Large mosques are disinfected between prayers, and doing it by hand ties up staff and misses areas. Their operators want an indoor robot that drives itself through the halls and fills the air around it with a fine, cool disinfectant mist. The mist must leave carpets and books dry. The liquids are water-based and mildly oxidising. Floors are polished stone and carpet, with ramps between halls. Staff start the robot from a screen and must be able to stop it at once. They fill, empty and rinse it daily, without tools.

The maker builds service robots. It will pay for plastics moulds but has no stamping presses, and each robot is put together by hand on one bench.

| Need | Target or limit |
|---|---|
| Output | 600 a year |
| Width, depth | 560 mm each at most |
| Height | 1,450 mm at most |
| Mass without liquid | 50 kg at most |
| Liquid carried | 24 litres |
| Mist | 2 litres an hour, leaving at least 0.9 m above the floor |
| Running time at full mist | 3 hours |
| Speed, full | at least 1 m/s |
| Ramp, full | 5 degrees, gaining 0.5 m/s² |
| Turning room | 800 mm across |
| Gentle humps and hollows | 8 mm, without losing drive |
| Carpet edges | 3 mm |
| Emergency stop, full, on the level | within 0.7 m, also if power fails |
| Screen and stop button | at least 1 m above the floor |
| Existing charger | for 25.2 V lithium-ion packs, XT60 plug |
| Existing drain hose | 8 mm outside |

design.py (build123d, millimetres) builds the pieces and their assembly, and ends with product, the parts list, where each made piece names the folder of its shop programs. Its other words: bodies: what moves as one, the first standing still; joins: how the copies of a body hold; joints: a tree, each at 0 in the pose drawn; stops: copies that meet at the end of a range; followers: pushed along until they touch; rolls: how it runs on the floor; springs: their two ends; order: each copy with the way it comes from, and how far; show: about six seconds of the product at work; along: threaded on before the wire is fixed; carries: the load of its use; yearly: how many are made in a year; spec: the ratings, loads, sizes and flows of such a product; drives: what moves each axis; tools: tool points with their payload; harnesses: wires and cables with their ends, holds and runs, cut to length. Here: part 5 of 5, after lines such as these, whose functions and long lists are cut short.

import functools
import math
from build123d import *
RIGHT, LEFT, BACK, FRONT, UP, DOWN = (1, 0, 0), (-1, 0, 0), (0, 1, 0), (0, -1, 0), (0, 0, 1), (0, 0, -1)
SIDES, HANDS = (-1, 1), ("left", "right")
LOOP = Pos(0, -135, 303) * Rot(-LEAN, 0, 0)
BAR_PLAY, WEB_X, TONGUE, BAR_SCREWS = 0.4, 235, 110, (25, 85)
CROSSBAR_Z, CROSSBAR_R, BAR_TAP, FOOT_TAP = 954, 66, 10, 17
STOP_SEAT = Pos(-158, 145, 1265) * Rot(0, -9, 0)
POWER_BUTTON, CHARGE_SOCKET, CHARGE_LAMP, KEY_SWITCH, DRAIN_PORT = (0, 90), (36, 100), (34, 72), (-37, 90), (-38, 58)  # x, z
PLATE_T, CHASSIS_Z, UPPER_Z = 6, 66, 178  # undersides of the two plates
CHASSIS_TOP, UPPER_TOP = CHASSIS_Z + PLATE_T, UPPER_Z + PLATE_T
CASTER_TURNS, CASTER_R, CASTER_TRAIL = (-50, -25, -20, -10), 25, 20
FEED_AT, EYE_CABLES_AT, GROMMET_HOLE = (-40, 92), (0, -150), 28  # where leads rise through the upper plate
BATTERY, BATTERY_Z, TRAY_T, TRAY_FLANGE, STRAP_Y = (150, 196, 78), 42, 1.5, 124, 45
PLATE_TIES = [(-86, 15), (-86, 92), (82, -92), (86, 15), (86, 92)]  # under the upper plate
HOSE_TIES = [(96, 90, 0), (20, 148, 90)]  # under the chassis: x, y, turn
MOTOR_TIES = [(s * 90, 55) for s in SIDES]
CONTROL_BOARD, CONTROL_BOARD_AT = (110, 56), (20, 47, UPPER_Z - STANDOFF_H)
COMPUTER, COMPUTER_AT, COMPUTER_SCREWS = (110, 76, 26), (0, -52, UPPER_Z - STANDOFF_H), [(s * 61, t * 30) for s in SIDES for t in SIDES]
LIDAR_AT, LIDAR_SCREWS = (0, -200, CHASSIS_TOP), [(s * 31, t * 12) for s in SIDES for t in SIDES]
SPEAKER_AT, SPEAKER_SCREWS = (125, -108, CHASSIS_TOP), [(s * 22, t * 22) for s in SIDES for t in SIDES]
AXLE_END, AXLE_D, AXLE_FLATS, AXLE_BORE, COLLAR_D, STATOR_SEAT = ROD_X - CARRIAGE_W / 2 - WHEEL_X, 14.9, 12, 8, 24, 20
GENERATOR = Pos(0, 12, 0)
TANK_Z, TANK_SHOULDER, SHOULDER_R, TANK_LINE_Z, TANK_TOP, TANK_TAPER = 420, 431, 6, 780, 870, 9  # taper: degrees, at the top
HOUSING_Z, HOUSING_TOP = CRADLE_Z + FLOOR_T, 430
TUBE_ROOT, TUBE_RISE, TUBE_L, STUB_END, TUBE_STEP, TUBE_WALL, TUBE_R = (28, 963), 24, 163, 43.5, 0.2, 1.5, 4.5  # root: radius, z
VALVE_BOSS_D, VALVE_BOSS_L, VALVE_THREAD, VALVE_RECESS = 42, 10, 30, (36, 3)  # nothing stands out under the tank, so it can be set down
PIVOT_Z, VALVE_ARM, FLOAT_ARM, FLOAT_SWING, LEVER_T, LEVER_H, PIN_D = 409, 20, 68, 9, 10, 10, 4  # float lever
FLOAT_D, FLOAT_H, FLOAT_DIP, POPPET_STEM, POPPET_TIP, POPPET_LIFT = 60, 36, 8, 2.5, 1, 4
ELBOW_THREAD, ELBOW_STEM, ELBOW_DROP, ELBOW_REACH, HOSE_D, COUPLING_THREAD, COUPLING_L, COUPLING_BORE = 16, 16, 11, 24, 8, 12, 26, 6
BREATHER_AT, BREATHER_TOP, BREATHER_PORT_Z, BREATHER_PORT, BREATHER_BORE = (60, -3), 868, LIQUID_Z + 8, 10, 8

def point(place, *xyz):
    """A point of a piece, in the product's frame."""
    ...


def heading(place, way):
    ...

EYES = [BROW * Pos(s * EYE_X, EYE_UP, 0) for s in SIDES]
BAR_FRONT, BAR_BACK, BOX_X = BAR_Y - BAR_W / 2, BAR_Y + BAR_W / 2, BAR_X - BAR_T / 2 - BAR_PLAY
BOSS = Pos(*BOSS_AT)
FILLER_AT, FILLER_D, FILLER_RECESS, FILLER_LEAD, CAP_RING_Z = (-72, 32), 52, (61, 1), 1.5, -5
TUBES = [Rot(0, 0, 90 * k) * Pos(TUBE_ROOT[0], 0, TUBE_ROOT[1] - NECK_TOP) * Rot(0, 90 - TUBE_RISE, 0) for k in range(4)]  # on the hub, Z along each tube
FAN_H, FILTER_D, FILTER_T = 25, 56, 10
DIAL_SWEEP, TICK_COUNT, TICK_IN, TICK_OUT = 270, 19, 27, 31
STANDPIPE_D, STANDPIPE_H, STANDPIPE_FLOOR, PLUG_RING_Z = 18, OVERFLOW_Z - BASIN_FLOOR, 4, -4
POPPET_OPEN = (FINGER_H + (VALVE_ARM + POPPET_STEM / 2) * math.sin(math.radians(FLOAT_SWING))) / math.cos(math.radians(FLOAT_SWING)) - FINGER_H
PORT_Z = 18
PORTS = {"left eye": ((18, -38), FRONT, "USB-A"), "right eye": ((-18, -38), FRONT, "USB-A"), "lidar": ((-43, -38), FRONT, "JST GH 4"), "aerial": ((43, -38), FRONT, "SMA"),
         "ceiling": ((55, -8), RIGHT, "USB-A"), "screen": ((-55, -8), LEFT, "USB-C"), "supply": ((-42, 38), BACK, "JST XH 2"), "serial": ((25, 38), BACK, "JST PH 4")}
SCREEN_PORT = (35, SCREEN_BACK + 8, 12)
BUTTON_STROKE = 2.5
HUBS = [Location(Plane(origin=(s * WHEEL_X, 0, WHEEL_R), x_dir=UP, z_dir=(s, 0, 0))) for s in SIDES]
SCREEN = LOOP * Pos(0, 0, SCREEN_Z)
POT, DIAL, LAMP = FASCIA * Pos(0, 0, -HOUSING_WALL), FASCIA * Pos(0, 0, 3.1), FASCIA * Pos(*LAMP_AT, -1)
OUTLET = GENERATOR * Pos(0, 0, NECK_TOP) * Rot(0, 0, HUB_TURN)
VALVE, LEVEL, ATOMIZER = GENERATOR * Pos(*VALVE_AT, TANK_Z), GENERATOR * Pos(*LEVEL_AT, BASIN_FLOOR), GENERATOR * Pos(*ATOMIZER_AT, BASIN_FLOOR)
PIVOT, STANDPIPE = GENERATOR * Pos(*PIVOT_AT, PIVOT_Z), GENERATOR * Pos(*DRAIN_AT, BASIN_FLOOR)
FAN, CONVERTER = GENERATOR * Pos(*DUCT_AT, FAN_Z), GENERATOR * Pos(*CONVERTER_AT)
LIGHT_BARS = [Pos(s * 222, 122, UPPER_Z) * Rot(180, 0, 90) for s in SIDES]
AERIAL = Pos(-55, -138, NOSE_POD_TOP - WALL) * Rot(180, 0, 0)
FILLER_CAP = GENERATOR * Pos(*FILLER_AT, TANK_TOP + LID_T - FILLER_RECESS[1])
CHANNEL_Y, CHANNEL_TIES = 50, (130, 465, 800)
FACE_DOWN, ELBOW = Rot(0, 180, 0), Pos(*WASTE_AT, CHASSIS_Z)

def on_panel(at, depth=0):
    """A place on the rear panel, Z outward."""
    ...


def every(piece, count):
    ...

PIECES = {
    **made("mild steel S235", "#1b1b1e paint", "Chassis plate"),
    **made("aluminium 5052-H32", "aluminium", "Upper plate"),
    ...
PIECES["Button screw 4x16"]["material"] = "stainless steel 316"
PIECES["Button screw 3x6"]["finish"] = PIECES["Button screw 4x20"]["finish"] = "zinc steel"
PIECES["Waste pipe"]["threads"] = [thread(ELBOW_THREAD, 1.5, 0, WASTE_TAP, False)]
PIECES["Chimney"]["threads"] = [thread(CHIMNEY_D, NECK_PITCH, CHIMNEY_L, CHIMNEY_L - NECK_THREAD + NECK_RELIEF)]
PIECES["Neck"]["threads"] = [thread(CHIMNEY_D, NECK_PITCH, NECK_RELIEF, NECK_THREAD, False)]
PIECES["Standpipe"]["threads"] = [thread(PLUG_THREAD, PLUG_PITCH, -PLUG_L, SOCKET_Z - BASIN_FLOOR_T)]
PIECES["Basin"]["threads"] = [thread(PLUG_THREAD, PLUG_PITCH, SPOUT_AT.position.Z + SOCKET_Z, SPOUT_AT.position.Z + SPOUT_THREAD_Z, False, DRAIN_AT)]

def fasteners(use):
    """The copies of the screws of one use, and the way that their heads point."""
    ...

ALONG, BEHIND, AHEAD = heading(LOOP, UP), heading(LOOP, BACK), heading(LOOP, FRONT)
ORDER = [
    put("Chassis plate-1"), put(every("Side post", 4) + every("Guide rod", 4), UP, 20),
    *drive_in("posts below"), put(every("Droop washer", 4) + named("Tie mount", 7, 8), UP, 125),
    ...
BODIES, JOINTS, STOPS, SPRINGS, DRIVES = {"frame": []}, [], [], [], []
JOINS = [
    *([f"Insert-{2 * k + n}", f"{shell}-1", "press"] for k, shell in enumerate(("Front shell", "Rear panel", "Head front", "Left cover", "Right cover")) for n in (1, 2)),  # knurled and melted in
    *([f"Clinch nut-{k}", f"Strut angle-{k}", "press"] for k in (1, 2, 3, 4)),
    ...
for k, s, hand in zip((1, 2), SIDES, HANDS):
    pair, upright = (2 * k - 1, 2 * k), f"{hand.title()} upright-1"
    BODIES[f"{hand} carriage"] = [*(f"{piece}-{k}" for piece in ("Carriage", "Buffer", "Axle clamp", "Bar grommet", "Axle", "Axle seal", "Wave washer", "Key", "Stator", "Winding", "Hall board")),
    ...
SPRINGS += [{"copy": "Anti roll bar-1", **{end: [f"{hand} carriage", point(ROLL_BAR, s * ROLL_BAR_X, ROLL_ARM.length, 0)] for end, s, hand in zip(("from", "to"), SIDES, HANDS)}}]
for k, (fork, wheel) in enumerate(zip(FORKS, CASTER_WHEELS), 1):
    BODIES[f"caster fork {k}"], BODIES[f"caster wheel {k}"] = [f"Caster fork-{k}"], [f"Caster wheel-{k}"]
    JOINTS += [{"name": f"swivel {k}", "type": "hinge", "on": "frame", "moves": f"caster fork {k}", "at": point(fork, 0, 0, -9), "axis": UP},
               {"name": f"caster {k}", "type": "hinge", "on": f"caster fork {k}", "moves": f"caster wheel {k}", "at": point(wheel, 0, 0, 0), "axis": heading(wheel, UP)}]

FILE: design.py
BODIES.update({"dial": ["Dial-1", "Set screw-1", "Potentiometer shaft-1"], "outlet": ["Outlet hub-1", *every("Outlet tube", 4)], "float": ["Float lever-1", "Float-1", *fasteners("float")[0]],
               "poppet": ["Poppet-1"], "filler cap": ["Filler cap-1", "Cap O-ring-1"]})
JOINTS += [
    {"name": "dial", "type": "hinge", "on": "frame", "moves": "dial", "at": point(POT, 0, 0, 0), "axis": heading(POT, DOWN), "range": [-DIAL_SWEEP / 2, DIAL_SWEEP / 2], "holds_by": ["Potentiometer-1", "Potentiometer shaft-1"]},
    {"name": "outlet", "type": "hinge", "on": "frame", "moves": "outlet", "at": point(OUTLET, 0, 0, 7), "axis": UP, "lifts_off": True, "holds_by": ["O-ring-1", "Outlet hub-1"]},
    {"name": "float", "type": "hinge", "on": "frame", "moves": "float", "at": point(PIVOT, 0, 0, 0), "axis": RIGHT, "range": [-2 * FLOAT_SWING, 0], "holds_by": "load"},
    {"name": "poppet", "type": "slide", "on": "frame", "moves": "poppet", "at": point(VALVE, 0, 0, VALVE_BOSS_L), "axis": UP, "range": [-POPPET_OPEN, POPPET_LIFT - POPPET_OPEN]},
    {"name": "filler cap", "type": "slide", "on": "frame", "moves": "filler cap", "at": point(FILLER_CAP, 0, 0, CAP_RING_Z), "axis": UP, "range": [0, 15], "comes_out": True,
     "holds_by": ["Cap O-ring-1", "Lid-1"]},
]
STOPS += [{"joint": "float", "at": end, "between": ["Float lever-1", "Lever post-1"]} for end in (-2 * FLOAT_SWING, 0)]
for name, seat in (("Stop", STOP_SEAT), ("Power", on_panel(POWER_BUTTON))):
    button = f"{name.lower()} button"
    BODIES[button] = [f"{name} button-1"]
    JOINTS += [{"name": button, "type": "slide", "on": "frame", "moves": button, "at": point(seat, 0, 0, -3), "axis": heading(seat, DOWN), "range": [0, BUTTON_STROKE],
                "holds_by": [f"{name} switch-1", f"{name} button-1"]}]

# ---------------------------------------------------------------- wiring
# Rails
#   MAIN        25.2 V, 25 A   battery, through F1; charged through the rear socket, a diode and F2 (7.5 A)
#   +24V_ON     25.2 V, 3 A    MAIN through F3, key switch and power button
#   +24V_LEFT, +24V_RIGHT (15 A each) and +24V_MIST (10 A)   MAIN through relay K1, precharged, and a fuse each
#   +12V        3 A            converter on the power board: computer
#   +12V_LOGIC  1.5 A          +12V through F8: control board, drive boards' logic, lights
#   +5V         2.5 A          the computer's ports: screen, three cameras, lidar
#   +3V3        0.1 A each     regulators on the control and drive boards
#   +36V        4 A            step-up converter in the generator, behind the mist board's relay; the dial sets it from 28 to 36 V: atomizer
# The battery gives 16 A at rated load, and 31 A for the 2 s of peak torque at full speed; the phases' 16 A circulate in the bridges.
# Stopping: one contact of the stop button drops K1; the other drops SAFE, which switches both bridges off without any processor, and which all three processors read.
# A stop, a reset or a loss of power then brakes each wheel with 4.7 A, 90 N in all: 2 m/s2 empty and 1.3 full, with no skid and all casters down.
# After 2 s a relay on each drive board shorts the windings, also with the power off: the robot can be pushed clear slowly, and creeps at 0.1 m/s on 5 degrees.
# Loads and inputs
#   hub motors, 7 A rated and 16 A peak    bridge, brake and relay on each drive board        "Left motor", "Right motor"
#   Hall sensors and encoders              processor on each drive board                      "Left motor", "Right motor"
#   stop button, 2 NC                      coil of K1, and SAFE to control and drive boards   "Left upright", "Control link", "Left bus", "Right bus"
#   ceiling camera, screen                 computer, USB                                      "Left upright", "Right upright"
#   depth cameras, lidar, aerial           computer                                           "Left eye", "Right eye", "Lidar", "Aerial"
#   light bars, speaker                    control board                                      "Left light", "Right light", "Right bus"
#   atomizer, fan, level switch, dial, lamp   mist board                                      a harness of that name each

MOTOR_SENSORS = ["+3V3", "GND", "HALL_U", "HALL_V", "HALL_W", "ENC_A", "ENC_B"]
CAN_BUS = ["+12V", "GND", "CANH", "CANL", "SAFE"]
CONTROL_LINK = ["+12V", "GND", "MIST_ON", "WET", "RUN_SENSE", "BAT_SENSE", "SAFE", "RUN_ON"]
STOP_LINK = ["+24V_ON", "COIL", "+12V_LOGIC", "SAFE"]
MIST_FEED = ["+24V_MIST", "GND", "MIST_ON", "WET"]
CONVERTER_LINK = ["+24V_SWITCHED", "GND", "SET", "GND", "+36V"]
DIAL_LINK = ["GND", "SET", "POT_TOP"]
LEVEL_LINK = ["RUN", "LEVEL", "+12V", "OVERFULL"]
COLOURS = ["red", "black", "yellow", "green", "blue", "white", "grey", "brown"]


def socket(board, ref, **more):
    return {"board": board, "ref": ref, **more}


def terminal(on, by, place, at, out, row=RIGHT, **more):
    """An end on a bought unit, given in that unit's coordinates."""
    return {"on": on, "by": by, "at": point(place, *at), "out": heading(place, out), "row": heading(place, row), **more}


def port(name, **more):
    at, way, plug = PORTS[name]
    return terminal("Computer-1", plug, Pos(*COMPUTER_AT) * FACE_DOWN, (*at, PORT_Z), way, tuple(Vector(way).cross(Vector(UP))), **more)


def wires(a, b, size, nets, amps, colours=COLOURS, first=1):
    """Pin to pin; the first two, and further supply wires, carry the load."""
    return [[net, f"{a}.{first + k}", f"{b}.{k + 1}", f"{size} {colour}", amps if k < 2 or net.startswith(("+", "GND")) else 0.05] for k, (net, colour) in enumerate(zip(nets, colours)) if net]


def link(name, after, a, b, way, *wiring, holds=None, cover=None, cable=None):
    """A harness of one run between two ends."""
    via = ["a", *way, "b"]
    return {"name": name, "after": after, "ends": {"a": a, "b": b}, "holds": holds or {}, "runs": [{"via": via, "cover": cover} if cover else via],
            **({"cables": [{**cable, "from": "a", "to": "b"}]} if cable else {"wires": wires("a", "b", *wiring)})}


def plate_tie(k):
    return {"tie": f"Tie mount-{9 + k}", "at": [*PLATE_TIES[k], UPPER_Z - 7], "along": BACK}


def hose_tie(k):
    x, y, turn = HOSE_TIES[k]
    return {"tie": f"Tie mount-{14 + k}", "at": [x, y, CHASSIS_Z - 4.5 - HOSE_D / 2], "along": heading(Rot(0, 0, turn), BACK)}


def channel_ties(s, first):
    return {f"t{k + 1}": {"tie": f"Tie mount-{first + k}", "at": point(LOOP, s * (WEB_X + 7), CHANNEL_Y, z), "along": ALONG} for k, z in enumerate(CHANNEL_TIES)}


def in_loop(*points):
    return [point(LOOP, *p) for p in points]


def taped(on, at, along):
    return {"by": "tape", "on": on, "at": at, "along": along}


POWER, CONTROL, MIST = "Power board-1", "Control board-1", "Mist board-1"
MINUS_FIRST, CHANNEL_RUN, BASIN_LEAD = ["black", "red"], CHANNEL_TIES[1] - CHANNEL_TIES[0], 450
HARNESSES = []
for k, s, hand, hub, eye in zip((1, 2), SIDES, HANDS, HUBS, EYES):
    drive, side, fitted = f"Drive board-{k}", hand.title(), {"after": f"@{hand} drive", "fitted_in_place": True}
    HARNESSES += [
        {"name": f"{side} motor", "after": f"Axle seal-{k}",
         "ends": {"coils": terminal(f"Winding-{k}", "lead", hub, (39.5, 0, 0), LEFT, UP, pitch=2), "hall": socket(f"Hall board-{k}", "J1", fitted_in_place=True),
                  "phases": socket(drive, "J2", **fitted), "sensors": socket(drive, "J3", **fitted)},
         "holds": {"seal": {"by": f"Axle seal-{k}", "at": point(hub, 0, 0, AXLE_END + 3), "along": heading(hub, DOWN)},
                   "tie": {"tie": f"Tie mount-{6 + k}", "at": [*MOTOR_TIES[k - 1], CHASSIS_TOP + 6.5], "along": BACK, "after": fitted["after"]}},
         "runs": [["coils", 96, point(hub, 20, 0, -3), point(hub, 5, 0, -5), point(hub, -1.5, 0, -16), "seal"],
                  ["hall", 89, point(hub, 22, 0, 0), point(hub, 8, 0, -10), point(hub, 2, 0, -20), "seal"], {"via": ["seal", 85, [s * 100, 6, 84], [s * 89, 28, 82], "tie"], "cover": "sleeve"},
                  ["tie", 100, [s * 88, 76, 95], [s * 108, 78, 120], "phases"], ["tie", 150, [s * 89, 85, 92], [s * 115, 135, 112], "sensors"]],
         "wires": [*([phase, f"coils.{n}", f"phases.{n}", f"AWG16 PTFE {colour}", 7] for n, phase, colour in zip((1, 2, 3), "UVW", COLOURS[2:])),
                   *wires("hall", "sensors", "AWG28 PTFE", MOTOR_SENSORS, 0.05)]},
        link(f"{side} drive supply", f"@{hand} drive", socket(POWER, f"J{5 + k}", keyed="length"), socket(drive, "J1"), [120, [s * 88, 148, 135]],
             "AWG16 silicone", ["GND", f"+24V_{hand.upper()}>+24V"], 7, MINUS_FIRST),
        link(f"{side} light", "@upper plate", terminal(f"Light bar-{k}", "lead", LIGHT_BARS[k - 1], (35, 0, 1.5), RIGHT, BACK, pitch=2), socket(CONTROL, f"J{5 + k}", keyed="length"),
             [38, "outer", 103, "inner", 85 - 10 * s, [CONTROL_BOARD_AT[0] + s * 62, 42, 150]], "AWG26", ["+12V", "LIGHT"], 0.1,
             holds={name: taped("Upper plate-1", [s * x, 66, UPPER_Z - 1.2], (-s, 0, 0)) for name, x in (("outer", 205), ("inner", 104))}),
        link(f"{side} eye", "@camera pod", terminal(f"Depth camera-{k}", "lead", eye, (-s * 18, 0, -13), DOWN), port(f"{hand} eye", keyed="label"),
             [141, [s * 10, -155, 200], [s * 5, -154, 176], [s * 12, -144, 156]], cable={"kind": "USB cable", "d": 3, "amps": 0.4}),
    ]
HARNESSES += [
    link("Battery", "@battery", terminal("Battery-1", "lead", Pos(0, 0, BATTERY_Z), (-5, BATTERY[1] / 2, 68), BACK, pitch=4), socket(POWER, "J1"), [125, [-6, 135, 118], [-22, 166, 138]],
         "AWG12 silicone", ["GND", "BAT"], 22, MINUS_FIRST),
    {"name": "Switches", "after": "@rear panel",
     "ends": {"board": socket(POWER, "J4"), "button": terminal("Power switch-1", "solder", on_panel(POWER_BUTTON), (0, -5, -26), DOWN, pitch=5),
              "key": terminal("Key switch-1", "solder", on_panel(KEY_SWITCH), (0, -3, -24), DOWN, pitch=5)},
     "runs": [["board", 65, [-8, 196, 114], "button"], ["board", 65, [-27, 198, 114], "key"]],
     "wires": [*wires("board", "button", "AWG22", ["+24V_ON", "KEY"], 1.5, ["orange", "brown"]), *wires("board", "key", "AWG22", ["KEY", "SWITCH"], 1.5, ["brown", "red"], 4)]},
    link("Charge socket", "@rear panel", socket(POWER, "J2"), terminal("Charge socket-1", "solder", on_panel(CHARGE_SOCKET), (0, 0, -14), DOWN, pitch=7.2), [85, [56, 190, 120]], "AWG18", ["CHARGE", "GND"], 6),
    link("Charge lamp", "@rear panel", socket(POWER, "J3"), terminal("Charge lamp-1", "lead", on_panel(CHARGE_LAMP), (0, 0, -14), DOWN, pitch=2), [85, [48, 190, 102], [36, 212, 84]],
         "AWG26", ["CHARGE_LAMP", "GND"], 0.02),
    link("Control link", "@upper plate", socket(POWER, "J10", keyed="label"), socket(CONTROL, "J1"), [120, [12, 132, 122], [16, 100, 138]], "AWG24", ["+12V_LOGIC>+12V", *CONTROL_LINK[1:]], 1, cover="braid"),
    link("Serial link", "@upper plate", socket(CONTROL, "J4"), port("serial"), [55, [-18, 16, 146]], "AWG28", ["GND", "TO_COMPUTER", "FROM_COMPUTER", "AUDIO"], 0.05, COLOURS[1:], cover="twisted"),
    link("Left bus", "@upper plate", socket(CONTROL, "J2", keyed="length"), socket("Drive board-1", "J4"), [105, [-48, 54, 143], [-80, 64, 162], "tie", 130, [-98, 145, 145]], "AWG24", CAN_BUS, 0.2,
         holds={"tie": plate_tie(1)}, cover="twisted"),
    {"name": "Right bus", "after": "@upper plate",
     "ends": {"bus": socket(CONTROL, "J3", keyed="length"), "drive": socket("Drive board-2", "J4"), "power": socket(POWER, "J9"), "computer": port("supply"), "voice": socket(CONTROL, "J5"),
              "speaker": terminal("Speaker-1", "solder", Pos(*SPEAKER_AT), (-16, 0, 15), LEFT, BACK, pitch=4)},
     "holds": {"front": plate_tie(2), "middle": plate_tie(3), "rear": plate_tie(4)},
     "runs": [["speaker", 115, [92, -112, 105], [84, -116, 150], "front", 112, [81, -30, 171], "middle", 75, [84, 32, 160], [64, 28, 144], "voice"],
              ["computer", 75, [58, 4, 158], [76, -4, 168], "middle", 80, "rear", 130, [74, 128, 156], [42, 134, 122], "power"],
              {"via": ["bus", 80, [78, 58, 142], [86, 72, 160], "rear"], "cover": "twisted"}, {"via": ["rear", 145, [112, 140, 150], "drive"], "cover": "twisted"}],
     "wires": [*wires("bus", "drive", "AWG24", CAN_BUS, 0.2), *wires("power", "computer", "AWG22", ["+12V", "GND"], 2), *wires("voice", "speaker", "AWG26", ["SPEAKER_A", "SPEAKER_B"], 0.5)]},
    link("Lidar", "Lidar-1", terminal("Lidar-1", "JST GH 4", Pos(*LIDAR_AT), (0, 27, 8), BACK), port("lidar", after="@upper plate"), [37, "tape", 125, [42, -128, 100], [43, -120, 144]],
         "AWG28", ["+5V", "GND", "SCAN", "SPIN"], 0.3, holds={"tape": taped("Chassis plate-1", [20, -146, CHASSIS_TOP + 1.3], RIGHT)}, cover="twisted"),
    link("Aerial", "@camera pod", terminal("Aerial-1", "lead", AERIAL, (23, 0, 1), RIGHT, BACK), port("aerial"), [140, [-5, -140, 228], [-2, -144, 180], [-12, -144, 165], "tape", 75, [-62, -134, 162]],
         holds={"tape": taped("Upper plate-1", [-40, -143, UPPER_Z - 0.8], LEFT)}, cable={"kind": "coax", "d": 1.4}),
    link("Right upright", "@head front", port("screen"), terminal("Screen case-1", "USB-C", SCREEN, SCREEN_PORT, RIGHT, UP),
         [100, [120, -70, 162], "plate", 345, [222, -72, 160], [243, -84, 185], [242, -90, 270], "t1", CHANNEL_RUN, "t2", CHANNEL_RUN, "t3",
          150, *in_loop((241, 42, 845), (237, 19, 890)), "corner", 58, "bar", 120, *in_loop((121, 14, 939), (85, 11, 918))],
         holds={**channel_ties(1, 4), "plate": taped("Upper plate-1", [165, -74, UPPER_Z - 2.2], RIGHT), "bar": {"tie": "Crossbar-1", "at": point(LOOP, 158, BAR_FRONT - 2.2, CROSSBAR_Z - 2), "along": LEFT},
                "corner": {"tie": "Crossbar-1", "at": point(LOOP, 209, BAR_FRONT - 2.6, 933), "along": heading(LOOP, (-1, 0, 1))}},
         cable={"kind": "USB cable", "d": 4, "amps": 0.6}),
    {"name": "Left upright", "after": "@top cap",
     "ends": {"camera": terminal("Ceiling camera-1", "lead", BOSS, (-14, 0, -10.5), LEFT, BACK), "computer": port("ceiling"), "power": socket(POWER, "J5"),
              "stop": terminal("Stop switch-1", "lead", STOP_SEAT, (-7.5, 0, -22), LEFT, BACK, pitch=2)},
     "holds": {**channel_ties(-1, 1), "plate": taped("Upper plate-1", [-165, -74, UPPER_Z - 3.3], RIGHT), "middle": plate_tie(0), "rear": plate_tie(1),
               "corner": {"tie": "Crossbar-1", "at": point(LOOP, -209, BAR_BACK + 2.6, 933), "along": heading(LOOP, (-1, 0, -1))},
               "bar": {"tie": "Crossbar-1", "at": point(LOOP, -70, BAR_BACK + 2, CROSSBAR_Z - 2), "along": LEFT}},
     "runs": [["camera", 82, *in_loop((-38, 44, 980), (-52, 57, 963)), "bar", 305, *in_loop((-112, 63, 962), (-165, 52, 968), (-218, 48, 942), (-240, 50, 885)), "t3"],
              {"via": ["stop", 80, *in_loop((-190, 46, 960)), "corner", 150, *in_loop((-234, 56, 897), (-241, 55, 860)), "t3"], "cover": "braid"},
              {"via": ["t3", CHANNEL_RUN, "t2", CHANNEL_RUN, "t1", 345, [-242, -90, 270], [-243, -84, 185], [-222, -72, 160], "plate"], "cover": "braid"}, ["plate", 95, [-125, -69, 162], "computer"],
              {"via": ["plate", 145, [-118, -66, 172], [-90, -25, 170], "middle", 80, "rear", 110, [-74, 126, 150], "power"], "cover": "braid"}],
     "cables": [{"kind": "USB cable", "d": 3.5, "from": "camera", "to": "computer", "amps": 0.3}],
     "wires": [[net, f"power.{n}", f"stop.{n}", f"AWG22 {colour}", 0.1] for n, (net, colour) in enumerate(zip(STOP_LINK, ("red", "brown", "orange", "yellow")), 1)]},
    link("Generator feed", "@generator", socket(POWER, "J8"), socket(MIST, "J1", fitted_in_place=True), [150, [-29, 124, 138], [*FEED_AT, 190], "gland", 185, [-37, 68, 295], [-28, 8, 299]],
         holds={"gland": {"by": "Gland-1", "at": [*FEED_AT, HOUSING_Z - 15], "along": UP}},
         cable={"kind": "4x1 cable", "d": 7.4, "cores": [[net, str(n), str(n), COLOURS[n - 1], 6.5 if n < 3 else 0.05] for n, net in enumerate(MIST_FEED, 1)]}),
    link("Converter", "Converter-1", socket(MIST, "J2"), terminal("Converter-1", "lead", CONVERTER, (14, -37, 16), FRONT, pitch=2.4), [70, [-62, -22, 292]],
         "AWG18 silicone", CONVERTER_LINK, 6, ["red", "black", "white", "blue", "yellow"]),
    link("Fan", "Fan-1", socket(MIST, "J6"), terminal("Fan-1", "lead", FAN, (-30, -18, 10), LEFT, BACK, pitch=1.5), [80, [24, 6, 280]], "AWG26", ["+24V_FAN", "FAN"], 0.15),
    link("Dial", "Mist board-1", socket(MIST, "J4"), terminal("Potentiometer-1", "solder", POT, (0, -13, -2.25), FRONT, pitch=5), [85, [-3, -70, 290]], "AWG26", DIAL_LINK, 0.01, COLOURS[2:], cover="twisted"),
    link("Lamp", "Mist board-1", socket(MIST, "J5"), terminal("Mist lamp-1", "solder", LAMP, (0, 0, -4), DOWN, pitch=2.5), [140, [17, -52, 290], [10, -76, 318]], "AWG26", ["LAMP", "GND"], 0.01, cover="twisted"),
    # These two are plugged in with the basin held over the cradle; their slack then lies in a loop under it
    link("Atomizer", "Waste pipe-1", socket(MIST, "J3"), terminal("Atomizer-1", "lead", ATOMIZER, (0, 0, -12), DOWN, pitch=2.4),
         [BASIN_LEAD, [-45, -62, 295], [-100, -72, 290], [-135, -30, 290], [-132, 60, 294], [-85, 88, 295], [-10, 75, 275], [5, 45, 268], [0, 18, 274]], "AWG18 silicone", ["+36V_FUSED", "GND"], 3.6),
    link("Level switch", "Waste pipe-1", socket(MIST, "J7"), terminal("Level switch-1", "lead", LEVEL, (0, 0, -12), DOWN, pitch=1.5),
         [BASIN_LEAD, [40, -50, 285], [60, -85, 275], [128, -75, 265], [134, -10, 260], [90, -2, 255], [50, -15, 255], [55, -60, 258], [72, -55, 265], [66, -32, 278]],
         "AWG26", LEVEL_LINK, 0.01, COLOURS[4:], cover="twisted"),
    link("Drain hose", "Drain elbow-1", terminal("Drain elbow-1", "fitting", ELBOW, (0, ELBOW_REACH, -ELBOW_DROP), BACK), terminal("Drain coupling-1", "fitting", on_panel(DRAIN_PORT), (0, 0, -COUPLING_L), DOWN),
         [99, "side", 109, "rear", 104], holds={"side": hose_tie(0), "rear": hose_tie(1)}, cable={"kind": "PE hose 8x6", "d": HOSE_D}),
]


def casters_trailing(angle):
    return {f"swivel {k}": angle - turn for k, turn in enumerate(CASTER_TURNS, 1)}


product = {
    "name": "Mosque misting disinfection robot",
    "yearly": 600,
    "pieces": PIECES,
    "bodies": BODIES,
    "joins": JOINS,
    "joints": JOINTS,
    "stops": STOPS,
    "followers": [{"joint": "poppet", "between": ["Poppet-1", "Float lever-1"], "toward": -1}],
    "springs": SPRINGS,
    "drives": DRIVES,
    "rolls": {"along": FRONT, "wheels": [["left wheel", "Tyre-1"], ["right wheel", "Tyre-2"], *([f"caster {k}", f"Caster wheel-{k}"] for k in (1, 2, 3, 4))]},
    "tools": [{"on": "Tank-1", "at": point(GENERATOR, 0, 0, (TANK_Z + TANK_TOP) / 2), "payload_kg": 24}],
    "carries": [{"on": ["Tank-1"], "newtons": 235}],
    "harnesses": HARNESSES,
    "order": ORDER,
    "show": [
        {"move": {"dial": 135, "float": -FLOAT_SWING, **casters_trailing(0)}, "seconds": 1},
        {"light": True, "seconds": 0.3},
        {"move": {"roll": 400, "left suspension": 4, "right suspension": 4}, "seconds": 1.1, "steady": True},
        {"move": {"roll": 700, "left suspension": 0, "right suspension": 0}, "seconds": 0.9, "steady": True},
        {"move": {"outlet": 180, "float": -FLOAT_SWING / 2, **casters_trailing(180)}, "seconds": 1.2},
        {"move": {"roll": 0}, "seconds": 2},
    ],
    "spec": {
        "size": [502, 500, 1290], "volts": 24, "watts": 190, "run_hours": 3,  # both at full mist; about 6 hours with the dial at half
        "grams": 42000,
        "flows": [{"of": "air", "in": point(FAN, 0, 0, FAN_H + 10), "out": point(OUTLET * TUBES[0], 0, 0, TUBE_L - 10), "bore": 6},
                  {"of": "water", "in": point(VALVE, 0, -9, VALVE_BOSS_L + 3), "out": point(VALVE, 0, -8, 3), "open": {"float": 0}, "shut": {"float": -FLOAT_SWING}, "bore": 3},
                  {"of": "water", "in": point(STANDPIPE, 0, 0, STANDPIPE_H - 5), "out": point(ELBOW, 0, ELBOW_REACH - 5, -ELBOW_DROP), "bore": 6},
                  {"of": "air", "in": point(GENERATOR, *BREATHER_AT, BREATHER_PORT_Z), "out": point(GENERATOR, *BREATHER_AT, BREATHER_TOP - 5), "bore": 6}],
    },
}
